**MRI-guided needle positioner for brain surgery, set of two**

**Who needs it, and why**
- An integrator is equipping one teaching hospital's 1.5 T MRI suite. Surgeons there treat both sides of the brain in one session and want to correct the needle's aim without taking the patient out.
- Staff practise on a clear skull model in a four-pin holder, both bought in and delivered with the set.

**What it must do**
- Coarse aim by hand: a cone of 30° to every side.
- Fine aim from the control room, 10 m away: 5° more to every side.
- Reach targets 50 to 90 mm below the bone.
- Report the needle's direction in steps of 0.1° or finer.
- Keep its aim if the head shifts.
- Show a coloured cue at the head.

**Loads**
- Locked, 4 N sideways at the top: no slip, at most 1 mm of movement.
- 10 N down while the depth is set: no lasting shift.
- A 20 N knock at the end of travel: no damage.

**Limits**
- 250 g for each positioner with its hand controls and lines.
- 110 mm above the bone, needle and lines apart.
- Nothing magnetic, and no electricity in the scanner room.
- Splashes and wiping.

**Must fit**
- Two burr holes of Ø14 mm, flared inside by 45°, about 47 mm apart.
- Needle Ø1.4 × 250 mm.
- Wireless tracking markers Ø3 × 7 mm, 64 MHz.
- Cable passage of Ø100 mm to the control room. The equipment there is a separate order, built to our interface.

**Volume and making**
- 10 sets a year.
- Our shop does CNC machining, sheet metal, welding, several kinds of 3D printing and rubber pressing. Suppliers cast, forge, extrude, injection mould and coat.

The designer's answer:

## What the loads mean at a pivot above the hole

A needle that tilts 30° in a Ø14 hole must pivot close to the bone. I put the pivot 8 mm above it and let every axis pass through that point. The guide's top is then 81 mm from the pivot.

- Locked: 4 N × 81 mm = 0.32 N m. Even if the passive arm carries this alone, none of its joints sees more, since all axes meet in the pivot. Each brake is set to 0.4 N m.
- Knock: 20 N × 81 mm = 1.62 N m. The brakes slip and a stop takes it.

## Ways to carry, aim and lock

| Question | Chosen | Set aside, and why |
|---|---|---|
| Carrier | foot on the skull | Table frame: a 2 mm head shift moves the aim by 2 mm |
| Coarse aim | linkage on a sphere | Two sliding plates 50 mm apart: 30° needs ±29 mm, a 58 mm opening, with holes 47 mm apart |
| Fine drive | water | Air: 10 m of Ø1 bore holds 7.9 ml against a stroke of 0.3 ml, so the aim would be springy |
| Joint lock | ring wrapped round a hub | Disc of 6 mm radius: 0.4 N m at a friction of 0.6 needs 110 N; a ring needs 4.2 N |
| Fine lock | beads under vacuum | Closed water valves: the rubber can still bend |

## Two arms, one to carry and one to measure

A passive arm carries the fine stage. A second arm holds only an eye round the guide and has an encoder at each joint. It measures the guide itself, so it also reads the fine angles.

The base axes stand 90° apart. With an upright cone, the guide would reach 120° from a base axis, and two 60° links would be straight there and lose control. I lean the cone to 82° from each axis. The passive arm then needs 82 + 30 = 112°, which 60° links reach with the elbow at 147°. The encoding arm needs 117°, at 160°. Two 55° links would reach only 110°.

The lower links are H sections 12 mm wide, with flanges of 2 mm. They work in torsion, so the web fills the inner channel but for 0.4 mm.

## Joints that lock from a distance

Each joint has two ceramic bearings, 6 × 10 × 2.5, on one acetal axle, one on either side of the swinging eye. A shim takes up end play. A 54° key in a curved slot ends the travel. In a knock it carries 1.62 N m / 6.9 mm = 235 N on 2.4 × 3.1 mm, or 32 MPa.

Two friction rings wrap 270° of a rubber-lined hub, one for each direction. At a friction of 0.6, 4.2 N at the tendon grows to 70 N at the anchor: (70 − 4.2) N × 6.05 mm = 0.40 N m.

A hand beside the needle would disturb the aim, so the tendons run to brake units on the table, one for each arm. An M6 spindle pushes a pulley out against a light spring. Four tendons pass round it, so eight strands of 20 N load it with 160 N. Its 6 mm of travel gives 12 mm of tendon. With about 870° of bends at a friction of 0.08, the longest sheath passes 20 × e^(−1.21) = 6 N, where 4.2 are needed.

## Five degrees by water

Three bellows at 120° push a slider against a dome whose underside is a sphere about the pivot. Three are the fewest that tilt both ways and also press the slider home.

- Stroke: 35 mm lever × sin 5° = 3.1 mm.
- Force: 0.24 MPa × 100 mm² = 24 N.
- Torque at full tilt: 24 × 35 × sin 120° = 0.73 N m, less 0.35 for bending the rubber and 0.13 for friction, leaves 0.25 N m. The membranes take about 0.1 N m of that.
- At rest, 0.08 MPa presses the slider up with 3 × 8 × sin 45° = 17 N. I expect at least 12 N after the rubber's own stiffness, more than the 10 N of setting the depth.

A bag of Ø2 beads lies on the dome round the guide. Vacuum hardens it.

The needle runs in two reamed lands, one in the guide's tip and one in a bush at its top. The hand cap spins freely, so a twist does not reach the bellows.

## Materials and making

Ten sets a year do not carry injection tools. Printed pieces get reamed or bored seats wherever an axis matters.

| Pieces | Material | Process and what it asks |
|---|---|---|
| Feet, base bars, links, covers, cups, caps, dome, slider, collar, friction rings | resin | printed; bearing seats and screw holes reamed in one jig; threads printed at core size and tapped |
| Brake cases, floors, forks, pulleys, plungers, knobs, anchors; depth stopper | PA12 | sintered; tough, and it springs |
| Axles, spindles, pulley pins | acetal | turned |
| Needle guide | PEEK | turned; roughened and plasma-treated where it is bonded |
| Guide bush | ABS | turned; takes adhesive |
| Bellows, membranes | silicone | pressed; the bellows' core draws out through the neck |
| Brake liner | nitrile rubber | pressed, keyed to twelve flutes |

Bought: bearings, fibre-optic encoders, markers, PEEK screws and springs, titanium bone screws, beads, needle, conduit, plugs, skull model, holder and its two clamps.

## Lines, and finding the pivot in the image

Each positioner has three water lines, a vacuum line, two encoder fibres and a light fibre for the cue. They end in one Ø22 plug; the 10 m of line from there to the control room is still to be specified and weighed. The equipment there must supply each positioner with three water circuits of 0 to 0.24 MPa, relieved at 0.28 MPa, a vacuum of −0.08 MPa, two encoder readers and a coloured LED. Free loops let the arms swing.

Six markers sit at the base as three pairs, on three lines through the pivot, so the image gives the pivot directly.

## Building and servicing it

1. Bond the markers into the base bar and fit the lower passive link.
2. Build the fine stage: bellows, slider, dome and bead pack. Join it at the elbow.
3. Build the encoding arm, join it beside the bead pack and swing it over.
4. Bond in the guide, slide on the cap, bond in the bush.
5. Screw the foot to the skull, then the base bar to the foot with two M3 screws. One leans 38°, so that a straight driver passes the fine stage.
6. The tendons were fitted to the rings and covers on the bench. Seat each knob and adjust every joint to slip at 0.4 N m. Flood the water lines under vacuum.

Bearings are a push fit, so covers lift off to reach the brakes. The bead pack, dome and housing are bonded together, and the guide into the slider. A worn pack therefore means a new fine stage with its link and guide, and the old guide is cut to free the encoding arm.

## Check against the brief

- **Coarse cone 30°:** met by the joints. The burr hole passes about nine tenths of it by estimate; directions that graze the skull are lost. Missed there. The foot must turn the cone from about 17° off square to 10° and centre it on the hole; fully square, the encoding elbow would all but touch the bone. Even with the fine 5°, the needle then sweeps 8 × (tan 45° + tan 25°) + 1.8 = 13.5 mm of the hole's 14, which is close enough to need checking.
- **Fine 5°:** travel met; the guide meets the dome's rim at 5.3°. Torque to be tested.
- **Depth 50 to 90 mm:** met. 250 − 87.5 − 8 leaves 154 mm below the bone.
- **Steps of 0.1°:** met. One count of both encoders is at most 0.044 × (1 + 0.87) = 0.082°.
- **Head shift:** met; the base is screwed to the skull.
- **Coloured cue:** met, by the fibre in the foot.
- **4 N, no slip:** 0.32 against 0.4 N m at the joints; the bead pack is to be tested.
- **4 N, 1 mm:** missed. I estimate 1.6 to 2.6 mm. Slim links that clear the skull and each other cost this stiffness. A brake liner also twists about 0.9° at 0.32 N m, or 1.3 mm at the top, so liners and links must both get stiffer.
- **10 N down:** to be tested. Under a thumb alone, the needle's line may move 3.8 mm at 50 mm depth while the push lasts, and a needle in the brain must not be dragged sideways. So the hand cap has a Ø20 flange: two fingers pull up under it while the thumb presses the stopper home, and the push closes in the hand. The aim is read after release.
- **20 N knock:** to be tested. The guide's shoulder would see about 70 MPa if neither the encoding arm's eye nor the bead pack gave support, too much for ABS, so it is turned from PEEK, which yields near 95 MPa. That sum leaves out the notch: the shoulder's corner is drawn sharp and needs a radius. PEEK bonds only where it is roughened and plasma-treated, so its seats are. The bone screws' grip and the stop keys, at 32 MPa in printed resin, also need proof.
- **250 g:** missed with the 10 m of line. As far as the plug it is 204 g, which leaves 46 g. Beyond it, three water lines of Ø1.6 with a Ø1 bore hold 24 g of water in about 37 g of tube. That makes 265 g before the vacuum line and the fibres, so the lines must get slimmer or the unit lighter.
- **110 mm:** met, at 96 mm with the depth stopper pressed home.
- **No magnetism or electricity:** met. The positioners are plastic, rubber, ceramic, glass, carbon fibre and titanium, but for the markers' unpowered circuits, and run on water, vacuum and light; the holder is aluminium and brass.
- **Splashes and wiping:** to be tested, the wiping with the hospital's own disinfectant on resin and ABS. The brakes are shielded but not sealed, so the unit must not be flooded.
- **Two on one head:** missed when both arms lean fully inward. The bases face outward, but each guide then leans 10° toward the skull's midplane, and its bead pack crosses that by 47 × sin 10° + 22.3 × cos 10° − 24.7 = 5.4 mm. Turning the foot eases this; if that isn't enough, the fine stage must get slimmer.
- **Needle, markers and Ø100 passage:** met, with bores of Ø1.5 and Ø3.05 and a plug of Ø22.
- **Holder:** its narrow stand needs a level table. It can tip, so two clamps of aluminium and brass, not drawn yet, come with the set and must hold its ends down with 250 N each. A 20 N knock 285 mm up asks for 20 × 285 / 13 = 440 N, since the stand's edge is only 13 mm from its middle.

## Next

The model that follows doesn't have the changes of points 3 to 5 yet, nor the holder's clamps, nor the 10 m of line. All five points hold up its release, and so do that line and the other tests left open above.

1. Clamp the stand down and push it sideways.
2. Measure in gel how far the needle still moves as the stopper goes home.
3. Give the guide's shoulder its radius, then knock-test the guide and its bond.
4. Work out liners and links for 1 mm, within 250 g and with the same grip.
5. Turn the foot and check the needle's room in the hole and the clearance of the links and between the two units.

design.py (build123d, millimetres) builds the pieces and their assembly, and ends with product, the parts list, where each made piece names the folder of its shop programs. Its other words: bodies: what moves as one, the first standing still; joins: how the copies of a body hold; joints: a tree, each at 0 in the pose drawn; stops: copies that meet at the end of a range; loops: pins that close a linkage; followers: pushed along until they touch; springs: their two ends; cables: drawn only; order: each copy with the way it comes from, and how far; show: about six seconds of the product at work; beside: lies by the product; slings: cloth or cord fast to two bodies; yearly: how many are made in a year; spec: the ratings, loads, sizes and flows of such a product; drives: what moves each axis; tools: tool points with their payload. Part 1 of 3:

FILE: design.py
"""MR-safe needle positioner for stereotactic neurosurgery: a left and a right unit on a skull model, with four brake units.

Each unit is a spherical five-bar linkage with a hydraulic fine stage. All its axes meet in the remote centre of
motion (RCM), which is the origin of its links. Right-hand pieces are the left-hand ones mirrored in their XZ plane.
"""
import math
from collections import defaultdict
from functools import cache

from build123d import *


# Linkage. In a unit's frame the passive base axis is +X and the encoding base axis is +Y.
LOWER_ARC, UPPER_ARC = 60, 60
BASE_R, PASSIVE_ELBOW_R, ENCODING_ELBOW_R = 38.5, 40.5, 43.9  # RCM to the inner face of the link that swings there
LINK_W, UPPER_LINK_W, WEB = 12, 13.5, 2  # H section
INNER_GROOVE = 0.4  # the web fills the H's inner channel but for this much, since the links work in torsion
GUSSET_W, GUSSET_TOP = 4, 47  # in the bend of the upper encoding link
LINK_FLAT, LINK_RISE = 9.6, 2.4  # a link runs straight past its eye, and swells between the eyes
WEB_RAMP = (14.5, 1.5)  # from here, along a lower link and up it, the web rises to the flanges' depth at the base eye
PASSIVE_POSE = {"left": (65.5, 104.5), "right": (77.5, 74)}  # base joint from upright, elbow from folded
TRAVEL = {"passive base": (13.5, 87), "passive elbow": (61, 147), "encoding base": (15, 106), "encoding elbow": (55, 160)}  # a cone of 30; the encoding arm follows the guide 5 further
BRIDGE_AT = {"passive base": 180, "passive elbow": -88, "encoding base": -105, "encoding elbow": -72}
PASSIVE_MIDDLE = {"passive base": 49, "passive elbow": 98.5}
FINE_TILT = 5

# Arm joint. Its z runs outward from the inner face of the swinging link, its x toward the bridge.
EYE_D, EYE_T, GAP = 18.4, 5, 0.4
OUTER, INNER = EYE_T + GAP, -EYE_T - GAP  # the faces that covers and cups stand on
LUG_X, LUG_W, LUG_SCREW_X, LUG_SCREW_Y = 15, 11.6, 12.3, 3.4
BRACE_R, BRACE_LAP, BRACE_INSET, BRACE_BEVEL = 12.6, 26, 0.5, 2  # a brace fills the notch between a lower link and its bridge, from this angle off either
FIT_D, FIT_THREAD = 2.5, 4  # two shoulder screws in reamed holes dowel each cover and cup: an axis misses the RCM by 0.1 at most
FIT_L = {"passive": 8, "encoding": 16}  # their shoulders
STOP_R, STOP_H, STOP_ARC = (5.7, 8.1), 3.1, 54
BEARING_BORE, BEARING_D, BEARING_W = 6, 10, 2.5
RACE_D, SEAT_D, SEAT_LIP_D = 6.9, 10, 8.8  # a push fit in H7, so that covers lift off
SHIM_T = 0.2  # behind each cover's bearing, chosen from 0.05 to 0.45 so that the joint has no end play
AXLE_D, AXLE_FLANGE_D, AXLE_FLANGE_T = 5.99, 7.2, 0.8  # one axle is pushed through each hub and both its bearings
AXLE_THREAD, AXLE_SCREW_L, AXLE_HEAD_D, AXLE_HEAD_H, AXLE_SHORT = 4, 6, 7, 1.5, 0.1  # it ends short, so that the screw clamps hub and inner rings
HUB_D, LINER_T, LINER_H, LINER_GLUE = 10.4, 0.8, 4.2, 0.05  # the liner is hard: a locked brake twists by 1 degree under 0.35 N m
FLUTES, FLUTE_D, FLUTE_DEPTH = 12, 1.6, 0.5  # they key the liner to its hub, with 3 MPa at 0.4 N m if the glue took none
DRUM_D = HUB_D + 2 * (LINER_GLUE + LINER_T)
RING_R, RING_H, RING_WRAP, RING_LOW = 7.5, 4.3, 270, 0.2  # friction rings
RING_TAIL_H, RING_RAMP = 2.05, (2.8, 4.4)  # a ring covers the whole liner where it presses hardest, and half of it where its twin passes
RING_SHIFT, RING_SHIFT_AT = 0.5, 20  # its outside lies off centre, so that it is thickest at its anchor
RING_DRAG, RING_DRAG_AT, RING_LIFT = 0.1, 120, 0.3  # a slack ring rubs lightly at one place and stands clear elsewhere
ANCHOR_W, ANCHOR_END, ANCHOR_FILLET, ANCHOR_GLUE = 3.1, 9.8, 0.4, 0.1  # the two rings' anchors are bonded side by side in the cover
TAB_W, TAB_END, TAB_EYE_Y, TAB_EYE_D, TAB_SWING = 2.2, 8.4, 7.5, 0.6, (55, 112)  # the tendon is knotted behind the tab, and the pocket has room for the knot when the ring is slack
CHEEK_X, CHEEK_Y, CHEEK_H = (-2.2, 6), 9.5, 5.6  # a cheek shuts each tab in, so that the brake stays dry and its dust stays inside
CHEEK_RECESS = ((-0.9, 2.7), (1.2, 4), 0.25)  # on an encoding cover: along the cheek, up it, and deep
TENDON_Y, TENDON_Z, TENDON_HOLE, SHEATH_D = 7.7, 2.25, 0.8, 1.6
SHEATH_SEAT_X, SHEATH_BEND_R, HORN_D = 6, 5, 4  # each sheath is bonded in from here on; in an encoding cover it bends outward
BRAKE_ROOM_D, BRAKE_ROOM_X, BRAKE_ROOM_H = 15.8, 0.5, 4.7
COVER_H, COVER_LUG_H = 9.5, 5.6
MARKER_D, MARKER_L, MARKER_BORE, SPIGOT_D, SPIGOT_H = 3, 7, 3.05, 6.4, 6.2
MARKER_RING_D, MARKER_RING_SQUEEZE, AXLE_WEB = 1, 0.2, 0.6  # an O-ring under the axle's screw holds its marker against a web
M2_CLEAR, REAMER_SHORT = 2.2, 0.5
PITCH = {2: 0.4, 3: 0.5, 4: 0.7, 6: 1}  # ISO coarse threads

# Encoder and its cup
ENCODER_D, ENCODER_L, ENCODER_SHAFT_D, ENCODER_SHAFT_L, ENCODER_FLAT = 15, 10.2, 3, 6.8, 0.3
DISC_D, DISC_Z, DISC_SIDE_GAP, DISC_END_GAP = 12, (3, 3.9), 0.3, 0.4  # the code disc runs on the joint's own bearings and touches nothing
CUP_D, CUP_H, CUP_FLOOR, CUP_STEP, CUP_LUG_H = 21, 11.4, 3.8, 2.2, 3.6
ENCODER_CAP_D, ENCODER_TOP = 18, 15.4
OUTLET_AT, OUTLET_D, OUTLET_Z, OUTLET_R = -60, 4.4, 11.2, 13
EAR_AT, EAR_R, EAR_D = -125, 11.4, 5
SET_SCREW_Z, SET_SCREW_AT = 3.2, 65
CLAMP_SCREW_Z, CLAMP_SCREW_AT, CLAMP_SCREW_L = 7.7, (-20, 60), 3  # two M3 set screws clamp the encoder in the cup's reamed bore
CUP_RELIEF = 2.5  # the reamer runs out into it

# Base bar and skull foot
BAR_LOW, BAR_HIGH, BAR_IN, BAR_OUT = -7, 6.5, 22.9, 27.9
BAR_MARKER_AT, BAR_MARKER_R, BAR_SPIGOT_D = 50, (13.5, 22.5), 5.6
BAR_WEB_AT, BAR_WEB_T = 14.5, 12  # the encoding elbow passes just outside it
KEEL_R, KEEL_ARC, KEEL_BEVEL = 12.6, (185, 345), 2.2  # a rib under the encoding eye joins its bridge to the bar
CRADLE_L, CRADLE_ARC, CRADLE_PLAY = 5, 70, 0.6  # at the bar this rib runs on under the brake cover
SADDLE_ARC, SADDLE_Z = (44, 79), 3  # the top dips where the fine stage comes down to it
FOOT_SCREWS = (Pos(20.5, 7.5, -2) * Rot(0, 0, 135) * Rot(0, 38, 0), Pos(14, 27, -1))  # the first leans, so that a straight driver passes the fine stage
FOOT_SCREW_L, FOOT_GRIP, FOOT_BOSS_D, FOOT_BOSS_L = 12, 6, 8.4, 17  # M3
BAR_BOSS_TOP = (1.5, SADDLE_Z + 1)  # over each head's seat
TENON_AT, TENON = 40, (2.6, 5, 3)
FOOT_ARC, FOOT_EAR_D, FOOT_EAR_H = (-9, 75), 8.5, 2.6
BONE_SCREWS = ((16.5, -5), (19, 12.5), (2.5, 20))  # the driver's way to each passes clear of the base screws' threads
FIBRE_AT, FIBRE_DIP, FIBRE_D, FIBRE_R = 46, 21, 2.4, (13, 28)

# Fine stage. Its z is the guide's axis, its x points to the passive elbow.
STAGE_R, STAGE_WALL, STAGE_LOW, STAGE_HIGH = 21.7, 1.7, 32, 42.3
DOME_R, DOME_T, DOME_HOLE, DOME_RIM = 50, 1.2, 15.4, 21.1
DOME_LEGS, DOME_LEG_W, DOME_LEG_LOW = 6, 3.4, 39.3
DOME_LUG_D, DOME_LUG_R, DOME_LUG_Z = 3, 23.4, 43  # on the leg by the vacuum port; a notch in the housing's rim clocks it
SLIDER_R, SLIDER_T, SLIDER_BLADE_W, SLIDER_LOW, SLIDER_PLAY = 15, 2, 7, 42, 0.05  # the bellows hold it against the dome with 12 N or more
LEDGE_TIP, LEDGE_W, LEDGE_T, LEDGE_RIB, LEDGE_LOW, LEDGE_PLAY = 9.6, 3, 1.6, 1.6, 37, 0.6  # a ledge stands clear under each blade, and only catches the slider when the water is let off
BELLOWS_START, BELLOWS_DIP = (7.2, 42.3), 45  # straight, since a bent one in one soft grade bows out under pressure
BELLOWS_FOLDS, FOLD_PITCH, FOLD_W, FOLD_D, FOLD_WALL, CREST_WALL = 2, 5.2, 3.2, 15, 0.9, 0.7  # short and wide, so that it stays straight
ROOT_D, BELLOWS_BORE, BELLOWS_END = 9, 6.8, 1.2
STUD_D, STUD_L, NECK_L, NECK_SQUEEZE = 4.4, 2.4, 3.5, 0.25  # its neck is squeezed between a nipple and a socket, and the water seats it
NECK_LAND, NECK_RELIEF = (0.8, 1.8), 0.25  # the nipple seals on this land, and behind it leaves the rubber room to bulge
BARB, BARB_L = 0.35, 1.2  # stud and neck each end in a barb, which snaps into a groove
SWELL_ROOM = (12.9, 8, 37.5)  # the housing's wall is hollowed behind each bellows: centre, radius and floor
FULL_BAR = 2.4  # at rest each bellows stands at a third of it; at full tilt the others are let down to 0
BELLOWS_AREA, BELLOWS_RATE, BELLOWS_SHEAR = 100, 1, 0.6  # in Shore A 75: mm2 that the water pushes on, N/mm along it and N/mm across it
DOME_FRICTION = 0.1
BRACKET_W, BRACKET_LOW, PORT_R, PORT_TOP, LINE_D = 8.4, 26.6, 23.3, 38.6, 1.6
LINE_SOCKET, CHANNEL_D = 4, 1.5  # every tube is bonded this deep into its socket, on 20 mm2
LINE_SLOT = (42, 43.5, 8.6, 2.6)  # where the lines pass through the link: angle from the guide, radius, length, width
CLIP_AT, CLIP_Z = 62, 40.2
MEMBRANE_T, SKIRT_T, MEMBRANE_R, MEMBRANE_LOW = 0.5, 0.6, 22.3, 44.6
PACK_CROWN = ((MEMBRANE_R, 47), (19.4, 51.5), (12, 56.4), (7.2, 58.2))
COLLAR_FLANGE_D, COLLAR_FLANGE_T = 17, 0.9
SLEEVE_LOW, HUB_SLEEVE_D, NECK_LOW, NECK_TOP = 51.4, 8, 52, 58  # the membranes' necks lap over this length
BOND_R = 13  # outside it the inner membrane is bonded to the dome
BEAD_D = 2
VACUUM_R, VACUUM_AT, VACUUM_D, VACUUM_BOSS_D, FILTER_L = 18.2, 30, 2, 3.5, 2

# Guide and instrument
GUIDE_D, GUIDE_TIP_D, GUIDE_BORE, GUIDE_LOW, GUIDE_TOP = 6, 3.9, 1.5, 20, 78
GUIDE_SEAT_D, GUIDE_SEAT_LOW, GUIDE_STEP, GUIDE_GLUE = 5, 34, 49.5, 0.05  # it is bonded into the slider up to this shoulder
GUIDE_RELIEF_D, GUIDE_LAND = 3.5, 16  # the needle runs in two reamed lands, one in the guide's tip and one in its bush
GUIDE_EYE_D, GUIDE_EYE_LOW, GUIDE_EYE_HIGH = 14, 59.8, 65.8
CAP_PLAY = 0.05  # the cap spins on the guide, so that no twist of the hand reaches the bellows
CAP_LOW, CAP_TOP, CAP_D, CAP_FLUTES = GUIDE_EYE_HIGH + CAP_PLAY, 81, 12.2, 6
CAP_FLANGE_D, CAP_FLANGE = 20, (77.4, 79.4)  # two fingers pull up under it while the thumb presses the stopper home
BUSH_LOW, BUSH_HEAD_D, BUSH_HEAD_LOW, BUSH_FUNNEL = 70, 7.6, GUIDE_TOP + 0.4, 2.3  # its head keeps the cap on, and is bonded in on a feeler
STOPPER_D, STOPPER_H, STOPPER_ARM, STOPPER_ARM_W, STOPPER_SCREW_X = 10, 6.5, 10.8, 4.8, 7.5
STOPPER_SLIT, STOPPER_HINGE = 0.6, 1.2
STOPPER_KNOB_D, STOPPER_KNOB_L, NUT_AF, NUT_H, NUT_SUNK = 6, 6, 4, 1.6, 1.2
STOPPER_TURN = {"left": 20, "right": -70}
NEEDLE_D, NEEDLE_L, NEEDLE_DEPTH, NEEDLE_STROKE = 1.4, 250, 50, 90

# Brake unit. Its x runs from the pulley to the knob.
CASE_L, CASE_W, CASE_H, CASE_FLOOR, CASE_ROOF, CASE_AXIS = 50, 35, 15, 3, 2, 8
CASE_SCREWS = ((-22, -15.2), (-22, 15.2), (7, 15.2), (16, 15.2))
RAIL_Y, RAIL_H, RAIL_ENDS = 13.3, 5, {1: CASE_L / 2, -1: -12}  # the floor's rails take the screws and locate the hood
PULLEY_X, PULLEY_D, PULLEY_T, GROOVE_Z = -31, 26, 5, 1.1
PULLEY_PIN_D, PULLEY_PIN_L, PULLEY_PIN_PRESS = 8, 8.9, 0.05  # 160 N press the fork's cheeks with 8 MPa at most
TONGUE_W, TONGUE_END = 10, -32  # the floor runs on under the pin, which so cannot drop out
FORK_W, FORK_T, FORK_NOSE, FORK_ROOT, FORK_END = 19, 9.6, -40, -17.4, -14.4
CROSS_WALL, REAR_WALL = (-8.4, -4), 16.5  # the fork comes back against the cross wall
NUT_BOSS_D, NUT_BOSS_END = 10, 28.5  # gives the spindle a thread of two diameters
PLUNGER_D, PLUNGER_TIP_D, COLLAR_D, COLLAR = 6, 4, 9, (5.9, 8.1)
SPRING_D, SPRING_WIRE, SPRING_FREE = 8.6, 1, 22  # four active coils, 7 long when solid
BRAKE_RELEASE = CROSS_WALL[0] - FORK_END  # no more than the pulley's grooves are deep, so that a slack tendon stays in
PULLEY_GROOVE, PULLEY_GROOVE_W = 6, 1
TENDON_CLEAR = 7.8  # the fork's root and the cross wall end this far from the middle, so that the tendons pass
SPINDLE_D, KNOB_X, KNOB_L, KNOB_HUB_D, KNOB_LOBE_R, KNOB_LOBE_D = 6, 31, 12, 8.6, 6.3, 7
TENDON_PORTS = (5.9, 10.3)  # heights of the two brakes' sheaths and adjusters
ADJUSTER_X, ADJUSTER_L, ADJUSTER_WALL, ADJUSTER_KEY_D = 21.5, 20, 14, 2.2  # a captive M2 screw draws each anchor 3 either way
ANCHOR_X, ANCHOR_SECTION, ANCHOR_TAPPED, ANCHOR_EYE_D, TENDON_WAY = (-7.5, 9.5), (4.4, 4.2), 12, 1.2, 1
ANCHOR_STOP = -11.4  # the end of the anchors' channel
TENDON_RUN, SHEATH_Y, SHEATH_PAIR, SHEATH_SEAT = 12.3, 11, (-1.1, 1.1), 17  # a brake has two sheaths, one over the other, bonded in
KNOB_SEAT_D, KNOB_PRESS = 4.5, 0.08
BRAKE_UNITS = (((176, -6), 16), ((281, 28), 27), ((26.5, -64), -108), ((62, -106), -85))  # place and heading on the table

# Demonstration equipment: skull model in its four-pin holder
HEAD = Pos(5.4, -3.3, 173) * Rot(0, 0, 43) * Rot(1, -1.5, 0)
SKULL = HEAD * Pos(-2.5, -1, 1) * Rot(0, 1, -1)
UNIT = Location((-24.7, -71, 30), (46, -14, -168))  # the left unit on the skull
VAULT, VAULT_CENTRE, BONE_T = Vector(51, 63, 75), Vector(0, -13, -4), 4  # half its width, height and length
BURR_D, BURR_AT = 14, (0.7, 0.4)  # the foot holds the RCM 8 above it, in the scalp's incision, and the links 6 or more off the bone
BURR_UNDERCUT = 45  # so the hole passes the needle's cone, but for the tenth of it that only grazes the skull
SEAM_Y, SEAM_W, SEAM_DEPTH = -7, 0.8, 0.6  # where the model's cap lifts off
LATCH_SPAN, LATCH_STUD_D, LATCH_SHANK_D, LATCH_T = 8, 4, 2, 0.6
HOLDER_R, HOLDER_W, HOLDER_T, HOLDER_TOP = 100, 25, 17, 8
HOLDER_HUB_D, HOLDER_HUB_T, HOLDER_HUB_Z, HOLDER_STEM_D = 50, 32, -117, 16
HOLDER_PIN_D, HOLDER_PIN_L, HOLDER_PIN_DIPS, HOLDER_KNOB_D, KNURLS = 8, 87, (0, 45), 17, 28
PIN_POINT, PIN_BITE = (3, 7), 1.4  # radius and length of a pin's point, and how deep it sits in the bone
STAND_L, STAND_W, STAND_H = 178, 26, 18

# Lines
LEAD_D, LIGHT_D, SLEEVE_D, TENDON_D, LINE_BEND_R = 3.6, 2.2, 4.4, 0.3, 4.9
UNION_D, UNION_L = 8, 12
PLUG_D, PLUG_L, PLUG_GAP = 22, 32, 40
CONDUIT_D, CONDUIT_ROOT, CONDUIT_BORE, CONDUIT_PITCH = 17, 15.2, 13.6, 3.2
CONDUIT_SLIT, CONDUIT_SLIT_AT = 0.8, {"left": 90, "right": -90}
CONDUIT_RUNS = {
    "left": ((64, -64, 102), (78, -60, 83), (101, -43, 59), (129, 4, 35), (154, 71, 15), (167, 136, 9.5), (164, 185, 8.6)),
    "right": ((78, -14, 99), (71, -4, 84), (73, 24, 53), (83, 64, 24), (93, 110, 10.5), (98, 140, 8.6)),
}


def sin(degrees):
    return math.sin(math.radians(degrees))


def cos(degrees):
    return math.cos(math.radians(degrees))


def polar(r, degrees):
    return r * cos(degrees), r * sin(degrees)


def spot(place, x=0, y=0, z=0):
    return (place * Pos(x, y, z)).position


def way(place, x=0, y=0, z=1):
    return (spot(place, x, y, z) - place.position).normalized()


HERE, FLIP = Location(), Rot(180, 0, 0)
ALONG_X, ALONG_Y = Rot(0, 90, 0), Rot(-90, 0, 0)


def pin(place, d, z0, z1, mode=Mode.ADD):
    """A cylinder along the z of a place."""
    with Locations(place * Pos(0, 0, (z0 + z1) / 2)):
        Cylinder(d / 2, abs(z1 - z0), mode=mode)


def bore(place, d, z0, z1, lead=0):
    """A hole along the z of a place, with a lead-in at z0."""
    pin(place, d, z0, z1, Mode.SUBTRACT)
    if lead:
        turned(place, [(0, z0), (d / 2 + lead, z0), (d / 2, z0 + math.copysign(lead, z1 - z0)), (0, z0 + math.copysign(lead, z1 - z0))], Mode.SUBTRACT)


def block(place, xs, ys, zs, mode=Mode.ADD, corner=0):
    with BuildSketch(mode=Mode.PRIVATE) as plan:
        with Locations((sum(xs) / 2, sum(ys) / 2)):
            sizes = abs(xs[1] - xs[0]), abs(ys[1] - ys[0])
            RectangleRounded(*sizes, corner) if corner else Rectangle(*sizes)
    extrude(place * Pos(0, 0, min(zs)) * plan.sketch, abs(zs[1] - zs[0]), mode=mode)


def outline(points):
    """A closed sketch through (u, v) corners; a third number rounds that corner."""
    with BuildSketch(mode=Mode.PRIVATE) as drawn:
        with BuildLine():
            Polyline(*[p[:2] for p in points], close=True)
        make_face()
        for p in points:
            if len(p) > 2:
                fillet(drawn.vertices().sort_by_distance((*p[:2], 0))[0], p[2])
    return drawn.sketch


def turned(place, points, mode=Mode.ADD, arc=360):
    """A profile of (radius, z) revolved about the z of a place, from its x."""
    revolve(place * (Plane.XZ * outline(points)), Axis(place.position, way(place)), arc, mode=mode)


def mirrored(piece):
    with BuildPart() as part:
        add(mirror(piece, Plane.XZ, mode=Mode.PRIVATE))
    return part.part


# Joint frames, each in the frame of the piece that carries the joint
def joint_frame(axis, zero, r, name):
    return Plane(Vector(axis) * r, zero, axis).location * Rot(0, 0, BRIDGE_AT[name])


ELBOW_AXIS, ELBOW_FOLDED = (sin(LOWER_ARC), 0, cos(LOWER_ARC)), (-cos(LOWER_ARC), 0, sin(LOWER_ARC))
JOINT = {
    "passive base": joint_frame((1, 0, 0), (0, 0, 1), BASE_R, "passive base"),
    "encoding base": joint_frame((0, 1, 0), (0, 0, 1), BASE_R, "encoding base"),
    "passive elbow": joint_frame(ELBOW_AXIS, ELBOW_FOLDED, PASSIVE_ELBOW_R, "passive elbow"),
    "encoding elbow": joint_frame(ELBOW_AXIS, ELBOW_FOLDED, ENCODING_ELBOW_R, "encoding elbow"),
}
# The eye of each swinging link in that link's frame, with x along the link
EYE = {
    "passive base": Pos(0, 0, BASE_R),
    "encoding base": Pos(0, 0, BASE_R),
    "passive elbow": Rot(0, UPPER_ARC, 0) * Pos(0, 0, PASSIVE_ELBOW_R) * Rot(0, 0, 180),
    "encoding elbow": Rot(0, UPPER_ARC, 0) * Pos(0, 0, ENCODING_ELBOW_R) * Rot(0, 0, 180),
}
LUG_SCREWS = [Pos(LUG_SCREW_X, y, 0) for y in (-LUG_SCREW_Y, LUG_SCREW_Y)]
EAR = Pos(*polar(EAR_R, EAR_AT))
HUB_END = EYE_T + GAP + BRAKE_ROOM_H  # from the link's inner face to the bearing beyond the brake
SET_SCREW = Rot(0, 0, SET_SCREW_AT) * Pos(0, 0, SET_SCREW_Z) * ALONG_X
CLAMP_SCREWS = [Rot(0, 0, turn) * Pos(0, 0, CLAMP_SCREW_Z) * ALONG_X for turn in CLAMP_SCREW_AT]
HUB = {"passive": (-GAP, HUB_END), "encoding": (OUTER, -HUB_END)}  # its two ends, the brake's last
AXLE_L = {arm: abs(far - near) + 2 * BEARING_W - AXLE_SHORT for arm, (near, far) in HUB.items()}
AXLE_TAPPED, AXLE_DRILLED = AXLE_SCREW_L + 1.2, {"passive": AXLE_SCREW_L + 4, "encoding": AXLE_SCREW_L + 2.4}
AXLE_PLACE = {"passive": Pos(0, 0, -GAP - BEARING_W), "encoding": Pos(0, 0, OUTER + BEARING_W) * FLIP}
AXLE_CROSS_HOLE = AXLE_PLACE["encoding"].inverse() * SET_SCREW
FIT_END = {"passive": OUTER + COVER_LUG_H - FIT_L["passive"] - 0.3, "encoding": FIT_L["encoding"] - CUP_LUG_H - 2 * OUTER + 0.3}  # of the reamed holes in a bridge, and in a cover
AXLE_MARKER_END = AXLE_L["encoding"] + AXLE_SHORT - AXLE_SCREW_L - MARKER_RING_D + MARKER_RING_SQUEEZE
AXLE_MARKER_SEAT = AXLE_MARKER_END - MARKER_L
SHAFT_SEAT_END = AXLE_MARKER_SEAT - AXLE_WEB
STOPPER_SCREW = Pos(STOPPER_SCREW_X, 0, STOPPER_H / 2) * ALONG_Y
CASE_LINE = Pos(0, 0, CASE_AXIS) * ALONG_X
SPINDLE_PITCH = PITCH[SPINDLE_D]


# Tapped holes as (place, size, mouth, end of the thread, end of the hole). They are drawn at core size, as printed, so that the tap cuts
def lug_taps(joint):
    return [(JOINT[joint] * screw, 2, FIT_END["passive"], FIT_END["passive"] - FIT_THREAD - 0.5, INNER) for screw in LUG_SCREWS]


def hub_taps(joint):
    return [(EYE[joint] * SET_SCREW, 2, EYE_D / 2, BEARING_BORE / 2 - 0.3, BEARING_BORE / 2 - 0.3)]


TAPS = {
    "base bar": lug_taps("passive base"),
    "lower passive link": lug_taps("passive elbow"),
    "lower encoding link": hub_taps("encoding base"),
    "upper encoding link": hub_taps("encoding elbow"),
    "encoding base cover": [(screw, 2, FIT_END["encoding"], COVER_LUG_H, COVER_LUG_H) for screw in LUG_SCREWS],
    "encoder cup": [(EAR, 2, CUP_H - CUP_STEP, 2, 2), *[(screw, 3, CUP_D / 2, ENCODER_D / 2 - 0.2, ENCODER_D / 2 - 0.2) for screw in CLAMP_SCREWS]],
    "skull foot": [(screw, 3, -FOOT_GRIP, -FOOT_SCREW_L - 1, -FOOT_SCREW_L - 3) for screw in FOOT_SCREWS],
    "brake case": [(CASE_LINE, SPINDLE_D, NUT_BOSS_END, REAR_WALL, REAR_WALL)],
    "tendon anchor": [(ALONG_X, 2, ANCHOR_X[1], ANCHOR_X[1] - ANCHOR_TAPPED + 0.6, ANCHOR_X[1] - ANCHOR_TAPPED - 0.4)],
    "brake case floor": [(Pos(x, y), 2, RAIL_H, 0, 0) for x, y in CASE_SCREWS],
}
TAPS["encoding elbow cover"] = TAPS["encoding base cover"]


def core_holes(name):
    for place, d, mouth, _, end in TAPS[name]:
        bore(place, d - PITCH[d], mouth + math.copysign(0.1, mouth - end), end)


# ---------------------------------------------------------------- features shared by the four arm joints
def stop_sector(place, arc, play=0):
    """The key of a joint's stop or, with play, its slot; either lies about the -x of its place."""
    inner, outer = STOP_R[0] - play, STOP_R[1] + play
    section = [(inner, -GAP), (outer, -GAP), (outer, STOP_H + play), (inner, STOP_H + play)]
    turned(place * Rot(0, 0, 180 - arc / 2), section, Mode.SUBTRACT if play else Mode.ADD, arc)


def fixed_eye(name):
    """The half of a joint that stands still: an eye with the bridge that carries the cover or the cup over the swinging link."""
    place, encoding = JOINT[name], name.startswith("encoding")
    turned(place, [(0, INNER), (EYE_D / 2 - (0.4 if encoding else 1.3), INNER), (EYE_D / 2, INNER + (0.4 if encoding else 2.4)), (EYE_D / 2, -GAP), (0, -GAP)])
    block(place, (4, LUG_X), (-LUG_W / 2, LUG_W / 2), (INNER, OUTER), corner=2)
    bore(place, EYE_D + 2 * GAP, -GAP, OUTER)
    stop_sector(place * Rot(0, 0, sum(TRAVEL[name]) / 2 - BRIDGE_AT[name]), STOP_ARC)


def fixed_eye_holes(name):
    place = JOINT[name]
    if name.startswith("encoding"):
        bore(place, HUB_D + 0.5, -GAP, INNER, 0.2)
        for screw in LUG_SCREWS:
            bore(place * screw, FIT_D, OUTER, INNER)
    else:
        bore(place, SEAT_D, -GAP, -GAP - BEARING_W, 0.3)
        bore(place, SEAT_LIP_D, -GAP, INNER + (1.2 if name == "passive base" else 0))
        for screw in LUG_SCREWS:
            bore(place * screw, FIT_D, OUTER, FIT_END["passive"])
    if name == "passive elbow":  # the bridge is bevelled where it comes down to the skull
        extrude(place * (Plane.XZ * outline([(7.6, INNER), (LUG_X + 1, INNER), (LUG_X + 1, INNER + 4.6)])), LUG_W / 2 + 0.1, both=True, mode=Mode.SUBTRACT)


def flutes(play=0):
    """The plan of a hub's flutes or, less their play, of its liner's keys."""
    with BuildSketch(mode=Mode.PRIVATE) as plan:
        with PolarLocations(HUB_D / 2 - FLUTE_DEPTH + FLUTE_D / 2, FLUTES):
            Circle(FLUTE_D / 2 - play)
    return plan.sketch


def brake_face(name):
    """The face that a joint's cover stands on, with z into the cover."""
    return Pos(0, 0, INNER) * FLIP if name.startswith("encoding") else Pos(0, 0, OUTER)


def swinging_eye(name):
    """The half that swings: an eye with its brake hub, outward on the passive arm and inward on the encoding arm."""
    place, encoding, edge = EYE[name], name.startswith("encoding"), EYE_D / 2
    turned(place, [(0, 0), (edge - 0.3, 0), (edge, 0.3), (edge, EYE_T - 0.3), (edge - 0.3, EYE_T), (0, EYE_T)])
    hub = place * FLIP if encoding else place * Pos(0, 0, EYE_T)
    end = HUB_END if encoding else HUB_END - EYE_T
    turned(hub, [(0, 0), (HUB_D / 2, 0), (HUB_D / 2, end - 0.6), (HUB_D / 2 - 0.3, end - 0.3), (RACE_D / 2 + 0.4, end - 0.3), (RACE_D / 2 + 0.4, end), (0, end)])
    pin(place, RACE_D + 0.8, *((EYE_T, OUTER) if encoding else (-GAP, 0)))


def swinging_eye_holes(name):
    place, (low, high) = EYE[name], TRAVEL[name]
    stop_sector(place, high - low + STOP_ARC + 0.4, play=0.25)
    bore(place, BEARING_BORE, *HUB[name.split()[0]], 0.3)
    extrude(place * brake_face(name) * Pos(0, 0, RING_LOW) * flutes(), BRAKE_ROOM_H, mode=Mode.SUBTRACT)


def h_bar(flange, web, width):
    """An H section from the side views of its flanges and its web."""
    with BuildPart(mode=Mode.PRIVATE) as side:
        extrude(Plane.XZ * flange, WEB / 2, both=True)
        fillet(side.edges().filter_by(lambda e: abs(e.center().Y) > WEB / 4), 0.5)
    with Locations((0, (width - WEB) / 2), (0, (WEB - width) / 2)):
        add(side.part)
    extrude(Plane.XZ * web, (width - WEB) / 2, both=True)


def on_axis(angle, r, x):
    """In a link's side view: r out along the axis that leans by angle, and x from there toward larger angles."""
    return r * sin(angle) + x * cos(angle), r * cos(angle) - x * sin(angle)


def lower_link_side(elbow_r, low, high, rise_low, rise_high):
    """A strip of a lower link's side view, from low to high above its eyes' inner faces."""
    with BuildSketch(mode=Mode.PRIVATE) as view:
        with BuildLine():
            ends = []
            for level, rise in ((low, rise_low), (high, rise_high)):
                r0, r1 = BASE_R + level, elbow_r + INNER + level
                ends.append((on_axis(0, r0, 4), on_axis(LOWER_ARC, r1, -4)))
                start, end = on_axis(0, r0, LINK_FLAT), on_axis(LOWER_ARC, r1, -LINK_FLAT)
                Line(ends[-1][0], start)
                ThreePointArc(start, on_axis(LOWER_ARC / 2, (r0 + r1) / 2 + rise, 0), end)
                Line(end, ends[-1][1])
            Line(ends[0][0], ends[1][0])
            Line(ends[0][1], ends[1][1])
        make_face()
    return view.sketch


def lower_link(arm, elbow_r):
    flange = lower_link_side(elbow_r, 0.05, EYE_T - 0.05, 0, LINK_RISE)
    web = lower_link_side(elbow_r, INNER_GROOVE, (EYE_T + WEB) / 2, 0, 0.75 * LINK_RISE)
    ramp = outline([(4, 0.2), (LINK_FLAT, 0.2), WEB_RAMP, (LINK_FLAT, EYE_T - 0.2), (4, EYE_T - 0.2)])
    rim, low = EYE_D / 2, INNER + BRACE_INSET
    brace = [(rim - 2, low), (BRACE_R - BRACE_BEVEL, low), (BRACE_R, low + BRACE_BEVEL), (BRACE_R, -GAP - BRACE_INSET), (rim + 1, -GAP), (rim - 2, -GAP)]
    with BuildPart() as link:
        h_bar(flange, web, LINK_W)
        extrude(Pos(0, 0, BASE_R) * (Plane.XZ * ramp), (LINK_W - WEB) / 2, both=True)
        swinging_eye(arm + " base")
        fixed_eye(arm + " elbow")
        turned(JOINT[arm + " elbow"] * Rot(0, 0, BRACE_LAP), brace, arc=-BRIDGE_AT[arm + " elbow"] - 2 * BRACE_LAP)
        swinging_eye_holes(arm + " base")
        fixed_eye_holes(arm + " elbow")
        core_holes(f"lower {arm} link")
    return link.part


@cache
def make_left_lower_passive_link():
    return lower_link("passive", PASSIVE_ELBOW_R)


@cache
def make_left_lower_encoding_link():
    return lower_link("encoding", ENCODING_ELBOW_R)


def make_right_lower_passive_link():
    return mirrored(make_left_lower_passive_link())


def make_right_lower_encoding_link():
    return mirrored(make_left_lower_encoding_link())


def make_upper_encoding_link():
    """Rises from its elbow past the fine stage and reaches over the bead pack to the guide."""

    def eye(level, x):
        return on_axis(UPPER_ARC, ENCODING_ELBOW_R + level, -x)

    low, high = GUIDE_EYE_LOW + 0.05, GUIDE_EYE_HIGH - 0.05
    flange = outline([(1.5, low), (13, low, 40), (28.8, 54, 3), (28.8, eye(0.05, 18.3)[1], 12), eye(0.05, 4), eye(EYE_T - 0.05, 4), (34.8, eye(EYE_T - 0.05, 15)[1], 9), (34.8, 57.8, 5), (14, high, 44), (1.5, high)])
    inside = [(1.5, low + INNER_GROOVE), (13.1, low + INNER_GROOVE, 40), (28.8 + INNER_GROOVE, 54.3, 3.3), (28.8 + INNER_GROOVE, eye(INNER_GROOVE, 18)[1], 12), eye(INNER_GROOVE, 4)]
    web = outline([*inside, eye(3.5, 4), (32.8, eye(3.5, 16.5)[1], 10), (32.8, 56.6, 5), (13.7, high - 2, 43), (1.5, high - 2)])
    gusset = outline([eye(2.5, 6), eye(EYE_T - 0.1, 6), eye(EYE_T - 0.1, 15), (32.6, GUSSET_TOP), (31.8, GUSSET_TOP), (31.8, eye(2.5, 17)[1])])
    with BuildPart() as link:
        h_bar(flange, web, UPPER_LINK_W)
        extrude(Plane.XZ * gusset, GUSSET_W / 2, both=True)
        turned(HERE, [(0, GUIDE_EYE_LOW), (GUIDE_EYE_D / 2, GUIDE_EYE_LOW, 0.6), (GUIDE_EYE_D / 2, GUIDE_EYE_HIGH, 0.6), (0, GUIDE_EYE_HIGH)])
        block(HERE, (1.5, 8.5), (-UPPER_LINK_W / 2 + 1, UPPER_LINK_W / 2 - 1), (low + 0.1, high - 0.1))
        swinging_eye("encoding elbow")
        swinging_eye_holes("encoding elbow")
        core_holes("upper encoding link")
        bore(HERE, GUIDE_D, GUIDE_EYE_HIGH, GUIDE_EYE_LOW, 0.4)
    return link.part


# ---------------------------------------------------------------- base bar and skull foot
BAR_MARKER = Rot(0, 0, BAR_MARKER_AT) * ALONG_X
TENON_PLACE = Rot(0, 0, TENON_AT) * Pos((BAR_IN + BAR_OUT) / 2, 0, BAR_LOW)
FIBRE = Rot(0, 0, FIBRE_AT) * Rot(0, 90 + FIBRE_DIP, 0)
INNER_MARKER_R = BASE_R + INNER - 7 - MARKER_L


def bar_plan(inset):
    """The bar swings in between its two joints, so that the encoding elbow can pass outside it."""
    with BuildSketch(mode=Mode.PRIVATE) as plan:
        with BuildLine():
            outer = ThreePointArc(polar(BAR_OUT, 2), polar(BAR_OUT, 25), polar(BAR_OUT, 48))
            inner = ThreePointArc(polar(BAR_IN + inset, 2), polar(BAR_IN + inset, 25), polar(BAR_IN + inset, 48))
            Spline(outer @ 1, (17.2, 27), (15.6, 33), (6, BASE_R - 1.4), tangents=[outer % 1, (-1, 0.1)])
            Spline(inner @ 1, (10.9 + inset, 24), (9.8 + inset, 29), (9.7 + inset, BASE_R + INNER), tangents=[inner % 1, (0, 1)])
            Polyline((9.7 + inset, BASE_R + INNER), (6, BASE_R + INNER), (6, BASE_R - 1.4))
            Line(outer @ 0, inner @ 0)
        make_face()
    return plan.sketch


@cache
def make_left_base_bar():
    with BuildPart() as bar:
        extrude(Pos(0, 0, BAR_LOW) * bar_plan(1.2), BAR_HIGH - BAR_LOW, dir=(0, 0, 1))
        for z in (BAR_LOW, BAR_HIGH - WEB):
            extrude(Pos(0, 0, z) * bar_plan(0), WEB, dir=(0, 0, 1))
        for screw, top in zip(FOOT_SCREWS, BAR_BOSS_TOP):
            pin(screw, FOOT_BOSS_D, -FOOT_GRIP, top)
        saddle = [(BAR_IN - 4, SADDLE_Z), (BASE_R + 2, SADDLE_Z), (BASE_R + 2, BAR_HIGH + 1), (BAR_IN - 4, BAR_HIGH + 1)]
        turned(Rot(0, 0, SADDLE_ARC[0]), saddle, Mode.SUBTRACT, SADDLE_ARC[1] - SADDLE_ARC[0])
        block(Rot(0, 0, SADDLE_ARC[0]) * Pos(0, 0, SADDLE_Z) * Rot(-30, 0, 0), (BAR_IN - 4, BASE_R), (-8, 0), (0, 8), Mode.SUBTRACT)
        turned(JOINT["passive base"], [(0, INNER), (6.3, INNER), (6.3, BAR_IN - BASE_R, 1), (SPIGOT_D / 2, BAR_IN - BASE_R, 1), (SPIGOT_D / 2, INNER_MARKER_R + 0.8 - BASE_R), (0, INNER_MARKER_R + 0.8 - BASE_R)])
        extrude(outline([(BAR_OUT - 1.5, 4), (BASE_R + INNER + 0.5, 4), (BASE_R + INNER + 0.5, 5.6), polar(BAR_OUT - 0.2, BAR_WEB_AT)]), BAR_WEB_T / 2, both=True)  # a web from the passive eye to the bar
        fixed_eye("passive base")
        fixed_eye("encoding base")
        keel, rim = JOINT["encoding base"] * Rot(0, 0, KEEL_ARC[0]), EYE_D / 2
        turned(keel, [(rim - 1, INNER), (KEEL_R, INNER), (KEEL_R, -GAP - KEEL_BEVEL), (rim, -GAP), (rim - 1, -GAP)], arc=KEEL_ARC[1] - KEEL_ARC[0])
        turned(keel, [(rim + CRADLE_PLAY, INNER), (KEEL_R, INNER), (KEEL_R, INNER - CRADLE_L), (rim + CRADLE_PLAY, INNER - CRADLE_L)], arc=CRADLE_ARC)
        pin(BAR_MARKER, BAR_SPIGOT_D, BAR_MARKER_R[0] + 0.8, BAR_MARKER_R[1] + MARKER_L - 0.8)
        fixed_eye_holes("passive base")
        fixed_eye_holes("encoding base")
        core_holes("base bar")
        bore(ALONG_X, MARKER_BORE, INNER_MARKER_R, INNER_MARKER_R + MARKER_L)
        for r in BAR_MARKER_R:
            bore(BAR_MARKER, MARKER_BORE, r, r + MARKER_L)
        for screw in FOOT_SCREWS:
            bore(screw, FOOT_BOSS_D + 0.4, -FOOT_GRIP, -FOOT_BOSS_L)
            bore(screw, 3.2, -FOOT_GRIP, 0)
            bore(screw, 5.9, 15, 0)
        block(TENON_PLACE, (-TENON[0] / 2 - 0.1, TENON[0] / 2 + 0.1), (-TENON[1] / 2 - 0.1, TENON[1] / 2 + 0.1), (0, TENON[2] + 0.4), Mode.SUBTRACT, 0.8)
    return bar.part


def make_right_base_bar():
    return mirrored(make_left_base_bar())


@cache
def vault(inset=0):
    """The cranium, in the skull's frame: x to the side, y from the crown to the chin, z to the face."""
    with BuildPart() as cranium:
        Sphere(1, rotation=(90, 0, -90))
        scale(by=tuple(half - inset for half in VAULT))
    return Pos(VAULT_CENTRE) * cranium.part


def on_vault(start, direction):
    """Where a line of the skull's frame meets the cranium, with z square to the bone."""
    shrunk = lambda v: Vector(v.X / VAULT.X, v.Y / VAULT.Y, v.Z / VAULT.Z)
    p, d = shrunk(start - VAULT_CENTRE), shrunk(direction)
    t = (-p.dot(d) - math.sqrt(p.dot(d) ** 2 - d.dot(d) * (p.dot(p) - 1))) / d.dot(d)
    return Plane(start + direction * t, z_dir=shrunk(p + d * t)).location


BONE_SEATS = [UNIT.inverse() * on_vault(spot(UNIT, x, y), -way(UNIT)) for x, y in BONE_SCREWS]


@cache
def make_left_skull_foot():
    """Its sole is shaped to the skull. Three bone screws hold it; the base bar sits on its tenon under two screws."""
    with BuildPart() as foot:
        turned(Rot(0, 0, FOOT_ARC[0]), [(22, BAR_LOW), (27.8, BAR_LOW), (24.8, -14.5, 6), (24.8, -34), (15, -34), (15, -12.5, 2), (22, -10.5, 1.5)], arc=FOOT_ARC[1] - FOOT_ARC[0])
        for screw in FOOT_SCREWS:
            bore(screw, FOOT_BOSS_D + 0.4, -FOOT_GRIP, 0)
            turned(screw, [(0, -FOOT_GRIP), (FOOT_BOSS_D / 2, -FOOT_GRIP), (FOOT_BOSS_D / 2, -FOOT_BOSS_L, 1.5), (0, -FOOT_BOSS_L)])
        block(Rot(0, 0, math.degrees(math.atan2(FOOT_SCREWS[1].position.Y, FOOT_SCREWS[1].position.X))), (21, 30), (-3.5, 3.5), (BAR_LOW - 10, BAR_LOW))
        for seat in BONE_SEATS:
            pin(seat, FOOT_EAR_D, -2, FOOT_EAR_H)
        block(TENON_PLACE, (-TENON[0] / 2, TENON[0] / 2), (-TENON[1] / 2, TENON[1] / 2), (0, TENON[2]), corner=0.8)
        add(UNIT.inverse() * vault(), mode=Mode.SUBTRACT)
        for seat in BONE_SEATS:
            bore(seat, M2_CLEAR, -3, FOOT_EAR_H)
            bore(seat, 4.6, FOOT_EAR_H, 22)
        core_holes("skull foot")
        bore(FIBRE, FIBRE_D + 0.1, 10, 36)
    return foot.part


def make_right_skull_foot():
    return mirrored(make_left_skull_foot())


# ---------------------------------------------------------------- brakes
HORN_BEND = Pos(LUG_SCREW_X - SHEATH_BEND_R, 0, TENDON_Z - SHEATH_BEND_R)


def horn(y, d, start, mode=Mode.ADD):
    """The way of an encoding brake's sheath: straight from start, then bent to run along the bridge."""
    pin(Pos(0, y, TENDON_Z) * ALONG_X, d, start, HORN_BEND.position.X, mode)
    with BuildSketch(Plane.YZ.offset(HORN_BEND.position.X), mode=Mode.PRIVATE) as section:
        with Locations((y, TENDON_Z)):
            Circle(d / 2)
    revolve(section.sketch, Axis(HORN_BEND.position, (0, 1, 0)), 90, mode=mode)

def brake_cover(encoding, marker):
    """Holds the friction rings and one bearing. z runs from its open face."""
    edge, seat_top, slot = EYE_D / 2, BRAKE_ROOM_H + BEARING_W + SHIM_T, ANCHOR_W + 1.5 * ANCHOR_GLUE
    pocket, end = TAB_END + 0.2, ANCHOR_END + ANCHOR_GLUE
    with BuildPart() as cover:
        crown = [(SPIGOT_D / 2, COVER_H, 2), (SPIGOT_D / 2, COVER_H + SPIGOT_H, 0.6), (0, COVER_H + SPIGOT_H)] if marker else [(0, COVER_H)]
        turned(HERE, [(0, 0), (edge, 0), (edge, COVER_H, 1.6), *crown])
        block(HERE, (4, LUG_X), (-LUG_W / 2, LUG_W / 2), (0, COVER_LUG_H), corner=2)
        block(HERE, (4, LUG_SCREW_X), (-TENDON_Y, TENDON_Y), (0, TENDON_Z + (-0.6 if encoding else 1)))
        block(HERE, CHEEK_X, (-CHEEK_Y, CHEEK_Y), (0, CHEEK_H), corner=1.4)
        for y in (-TENDON_Y, TENDON_Y):
            if encoding:
                horn(y, HORN_D, 3)
            else:
                turned(Pos(0, y, TENDON_Z) * ALONG_X, [(0, 3), (HORN_D / 2, 3), (HORN_D / 2, LUG_X + 1, 0.6), (0, LUG_X + 1)])
        block(HERE, (0, 2 * LUG_X), (-EYE_D, EYE_D), (-EYE_T, 0), Mode.SUBTRACT)
        bore(Pos(BRAKE_ROOM_X, 0), BRAKE_ROOM_D, 0, BRAKE_ROOM_H, 0.2)
        bore(HERE, SEAT_D, BRAKE_ROOM_H, seat_top, 0.3)
        bore(HERE, SEAT_LIP_D, seat_top, seat_top + AXLE_HEAD_H)
        bore(HERE, *((MARKER_BORE, COVER_H, COVER_H + SPIGOT_H) if marker else (3.4, seat_top, COVER_H)))
        extrude(outline([(6.5, -slot - 1.2), (7.7, -slot), (end, -slot), (end, slot), (7.7, slot), (6.5, slot + 1.2)]), BRAKE_ROOM_H, dir=(0, 0, 1), mode=Mode.SUBTRACT)  # anchors both rings
        for start in (TAB_SWING[0], -TAB_SWING[1]):  # the rings' tabs travel here
            turned(Rot(0, 0, start), [(HUB_D / 2, 0), (pocket, 0), (pocket, BRAKE_ROOM_H), (HUB_D / 2, BRAKE_ROOM_H)], Mode.SUBTRACT, TAB_SWING[1] - TAB_SWING[0])
        for y in (-TENDON_Y, TENDON_Y):
            outlet = Pos(0, y, TENDON_Z) * ALONG_X
            block(outlet, (-1.3, 1.3), (-TENDON_HOLE / 2, TENDON_HOLE / 2), (0, SHEATH_SEAT_X), Mode.SUBTRACT)  # a tendon runs straight from its sheath to its tab
            if encoding:
                horn(y, SHEATH_D + 0.2, SHEATH_SEAT_X, Mode.SUBTRACT)
                along, up, deep = CHEEK_RECESS
                block(Pos(0, math.copysign(CHEEK_Y, y)), along, (-deep, deep), up, Mode.SUBTRACT)
            else:
                bore(outlet, SHEATH_D + 0.1, LUG_X + 1, SHEATH_SEAT_X)
        for screw in LUG_SCREWS:
            bore(screw, FIT_D, 0, FIT_END["encoding"] if encoding else COVER_LUG_H)
        if encoding:
            core_holes("encoding base cover")
    return cover.part


def make_passive_base_cover():
    return brake_cover(False, True)


def make_passive_elbow_cover():
    return brake_cover(False, False)


@cache
def make_encoding_base_cover():
    return brake_cover(True, True)


def make_encoding_elbow_cover():
    return brake_cover(True, False)


RING_EYE = Pos(0, -TAB_EYE_Y, RING_TAIL_H / 2) * ALONG_X
RING_PLACES = (Pos(0, 0, RING_LOW), Pos(0, 0, RING_LOW + RING_H) * FLIP)  # in their cover


def make_friction_ring():
    """Anchored at one end and pulled at the other; drawn as printed, with its tendon slack. A brake has two, one of them turned over.

    Over three quarters of a turn, 4.2 N on the tab grow to 70 N at the anchor and hold 0.4 N m. Under more, the ring slips.
    It then presses the liner with 2.7 MPa at most.
    """
    with BuildPart() as ring:
        with BuildSketch() as plan:
            with Locations(polar(RING_SHIFT, RING_SHIFT_AT)):
                Circle(RING_R)
            with Locations((0, ANCHOR_GLUE / 2)):
                Rectangle(EYE_D, EYE_D, align=(Align.MIN, Align.MAX), mode=Mode.SUBTRACT)
                Rectangle(ANCHOR_END, ANCHOR_W, align=Align.MIN)
            Rectangle(TAB_END, TAB_W, rotation=RING_WRAP, align=(Align.MIN, Align.CENTER))
            with Locations(polar(-(RING_LIFT + RING_DRAG) / 2, RING_DRAG_AT)):
                Circle((DRUM_D + RING_LIFT - RING_DRAG) / 2, mode=Mode.SUBTRACT)
            fillet(plan.vertices().sort_by_distance((RING_R, ANCHOR_W, 0))[0], ANCHOR_FILLET)
        extrude(amount=RING_H)
        twin_room = outline([(-EYE_D, RING_TAIL_H), (RING_RAMP[0], RING_TAIL_H, 1), (RING_RAMP[1], RING_H), (-EYE_D, RING_H)])
        extrude(Plane.XZ * twin_room, EYE_D, both=True, mode=Mode.SUBTRACT)
        bore(RING_EYE, TAB_EYE_D, -2, 2)
    return ring.part


def make_brake_liner():
    with BuildPart() as liner:
        with BuildSketch():
            Circle(DRUM_D / 2)
            Circle(DRUM_D / 2 - LINER_T, mode=Mode.SUBTRACT)
            add(flutes(LINER_GLUE))
            Circle(DRUM_D / 2, mode=Mode.INTERSECT)
        extrude(amount=LINER_H)
    return liner.part


def make_bearing_shim():
    with BuildPart() as shim:
        pin(HERE, SEAT_D - 0.1, 0, SHIM_T)
        bore(HERE, SEAT_LIP_D, 0, SHIM_T)
    return shim.part


def make_bearing_inner_ring():
    with BuildPart() as ring:
        pin(HERE, RACE_D, 0, BEARING_W)
        bore(HERE, BEARING_BORE, 0, BEARING_W)
    return ring.part


def make_bearing_outer_ring():
    """With its balls and cage."""
    r, rim = RACE_D / 2 + 0.05, SEAT_LIP_D / 2 - 0.1
    with BuildPart() as ring:
        turned(HERE, [(r, 0.3), (rim, 0.3), (rim, 0), (BEARING_D / 2, 0), (BEARING_D / 2, BEARING_W), (rim, BEARING_W), (rim, BEARING_W - 0.3), (r, BEARING_W - 0.3)])
    return ring.part


def axle_profile(arm):
    """z runs from the flange's bearing face toward the brake."""
    r, end = AXLE_D / 2, AXLE_L[arm]
    return [(r - 0.3, end), (r, end - 0.3), (r, 0), (AXLE_FLANGE_D / 2, 0), (AXLE_FLANGE_D / 2, -AXLE_FLANGE_T)]


def axle(arm):
    """An encoding axle is bored from both ends: for the shaft of the code disc, and for a marker."""
    end = AXLE_L[arm]
    with BuildPart() as shaft:
        turned(HERE, [(0, end), *axle_profile(arm), (0, -AXLE_FLANGE_T)])
        bore(HERE, AXLE_THREAD, end, end - AXLE_TAPPED)
        bore(HERE, AXLE_THREAD - PITCH[AXLE_THREAD], end, end - AXLE_DRILLED[arm])
        if arm == "encoding":
            bore(HERE, MARKER_BORE, end, AXLE_MARKER_SEAT)
            bore(HERE, ENCODER_SHAFT_D, -AXLE_FLANGE_T, SHAFT_SEAT_END - REAMER_SHORT, 0.3)
            bore(HERE, ENCODER_SHAFT_D - 0.2, 0, SHAFT_SEAT_END)
            bore(AXLE_CROSS_HOLE, M2_CLEAR, 0, AXLE_D)
    return shaft.part


def make_passive_axle():
    return axle("passive")


def make_encoding_axle():
    return axle("encoding")


def socket_screw(d, length, head, height, key, shoulder=None):
    """A low-head screw; a shoulder is its diameter and length."""
    fit, neck = shoulder or (d, 0.2)
    with BuildPart() as screw:
        turned(HERE, [(0, -length), (0.4 * d, -length), (d / 2, 0.1 * d - length), (d / 2, 0), (head / 2, 0), (head / 2, height, 0.3), (0, height)])
        pin(HERE, fit, -neck, 0)
        extrude(Pos(0, 0, height) * hexagon(key), -1.4, mode=Mode.SUBTRACT)
    return screw.part


def make_axle_screw():
    return socket_screw(AXLE_THREAD, AXLE_SCREW_L, AXLE_HEAD_D, AXLE_HEAD_H, 2)


def fitted_screw(arm):
    return socket_screw(2, FIT_L[arm] + FIT_THREAD, 4, 2, 1.5, (FIT_D - 0.01, FIT_L[arm]))


def make_marker():
    """A sealed tube of gadolinium solution, wrapped in three tuned circuits on polyimide film."""
    r, tube, end = MARKER_D / 2, MARKER_D / 2 - 0.15, 1.3
    with BuildPart() as marker:
        turned(HERE, [(0, 0), (tube, 0), (tube, end), (r, end), (r, MARKER_L - end), (tube, MARKER_L - end), (tube, MARKER_L), (0, MARKER_L)])
    return marker.part


def make_marker_ring():
    with BuildPart() as ring:
        Torus(MARKER_RING_D, MARKER_RING_D / 2)
    return ring.part


# ---------------------------------------------------------------- encoders, in the frame of their cup
OUTLET = Rot(0, 0, OUTLET_AT) * Pos(0, 0, OUTLET_Z) * ALONG_X


@cache
def make_left_encoder_cup():
    with BuildPart() as cup:
        turned(HERE, [(0, 0), (CUP_D / 2 - 1, 0), (CUP_D / 2, 1), (CUP_D / 2, CUP_H, 0.7), (0, CUP_H)])
        block(HERE, (4, LUG_X), (-LUG_W / 2, LUG_W / 2), (0, CUP_LUG_H), corner=2)
        pin(EAR, EAR_D, 2, CUP_H - CUP_STEP)
        turned(Rot(0, 0, 160), [(0, CUP_H - CUP_STEP), (15, CUP_H - CUP_STEP), (15, CUP_H + 1), (0, CUP_H + 1)], Mode.SUBTRACT, 160)  # the step that clocks the cap
        bore(HERE, SEAT_D, 0, BEARING_W, 0.3)
        bore(HERE, SEAT_LIP_D, 0, CUP_FLOOR)
        bore(HERE, ENCODER_D, CUP_H, CUP_FLOOR, 0.3)
        bore(HERE, ENCODER_D + 0.3, CUP_FLOOR, CUP_FLOOR + CUP_RELIEF)
        bore(OUTLET, OUTLET_D + 0.3, 0, OUTLET_R)
        block(Rot(0, 0, OUTLET_AT), (0, OUTLET_R), (-OUTLET_D / 2 - 0.15, OUTLET_D / 2 + 0.15), (OUTLET_Z, CUP_H + 1), Mode.SUBTRACT)
        core_holes("encoder cup")
        for screw in LUG_SCREWS:
            bore(screw, FIT_D, CUP_LUG_H, 0)
    return cup.part


@cache
def make_left_encoder_cap():
    low = CUP_H - CUP_STEP
    with BuildPart() as cap:
        turned(HERE, [(0, CUP_H + 0.2), (ENCODER_CAP_D / 2, CUP_H + 0.2), (ENCODER_CAP_D / 2, ENCODER_TOP, 0.7), (0, ENCODER_TOP)])
        turned(Rot(0, 0, 162), [(0, low), (CUP_D / 2 - 0.2, low), (CUP_D / 2 - 0.2, CUP_H + 0.4), (ENCODER_CAP_D / 2 - 0.3, CUP_H + 1.6), (0, CUP_H + 1.6)], arc=156)
        pin(EAR, EAR_D, low, low + 2)
        bore(HERE, ENCODER_D + 0.15, low, CUP_FLOOR + ENCODER_L + 0.3)
        bore(OUTLET, OUTLET_D + 0.1, 0, OUTLET_R)
        block(Rot(0, 0, OUTLET_AT), (0, OUTLET_R), (-OUTLET_D / 2 - 0.05, OUTLET_D / 2 + 0.05), (low, OUTLET_Z), Mode.SUBTRACT)
        bore(EAR, M2_CLEAR, low, low + 2)
        bore(EAR, 4.2, low + 2, ENCODER_TOP)
    return cap.part


def make_right_encoder_cup():
    return mirrored(make_left_encoder_cup())


def make_right_encoder_cap():
    return mirrored(make_left_encoder_cap())


def make_encoder_body():
    """It has no bearings; two opposed read heads cancel the disc's run-out. z runs from its mounting face; its fibre lead leaves along x."""
    with BuildPart() as body:
        turned(HERE, [(0, 0), (ENCODER_D / 2, 0, 0.4), (ENCODER_D / 2, ENCODER_L, 0.4), (0, ENCODER_L)])
        turned(Pos(0, 0, OUTLET_Z - CUP_FLOOR) * ALONG_X, [(0, 5), (OUTLET_D / 2, 5), (OUTLET_D / 2, OUTLET_R, 0.5), (0, OUTLET_R)])
        bore(HERE, ENCODER_SHAFT_D + 2 * DISC_SIDE_GAP, 0, DISC_Z[0])
        bore(HERE, DISC_D + 2 * DISC_SIDE_GAP, DISC_Z[0] - DISC_END_GAP, DISC_Z[1] + DISC_END_GAP)
    return body.part


def make_encoder_shaft():
    """With its code disc, and a flat for the set screw."""
    with BuildPart() as shaft:
        pin(HERE, ENCODER_SHAFT_D, -ENCODER_SHAFT_L, DISC_Z[0])
        pin(HERE, DISC_D, *DISC_Z)
        block(Rot(0, 0, SET_SCREW_AT), (ENCODER_SHAFT_D / 2 - ENCODER_FLAT, 2), (-2, 2), (-ENCODER_SHAFT_L, -CUP_FLOOR - 0.3), Mode.SUBTRACT)
    return shaft.part


# ---------------------------------------------------------------- fine stage
THIRDS = [Rot(0, 0, 120 * k) for k in range(3)]
LEG_PLACES = [Rot(0, 0, 360 / DOME_LEGS * (k + 0.5)) for k in range(DOME_LEGS)]
VACUUM_PORT = Pos(*polar(VACUUM_R, VACUUM_AT), math.sqrt((DOME_R + DOME_T) ** 2 - VACUUM_R**2) - FILTER_L)
VACUUM_MOUTH = -LINE_SOCKET
DOME_LUG = Rot(0, 0, VACUUM_AT) * Pos(0, 0, DOME_LUG_Z) * ALONG_X
BLADES = [third * Rot(0, 0, 60) for third in THIRDS]
BELLOWS = Pos(BELLOWS_START[0], 0, BELLOWS_START[1]) * Rot(0, 90 + BELLOWS_DIP, 0)  # z runs from the slider to the housing
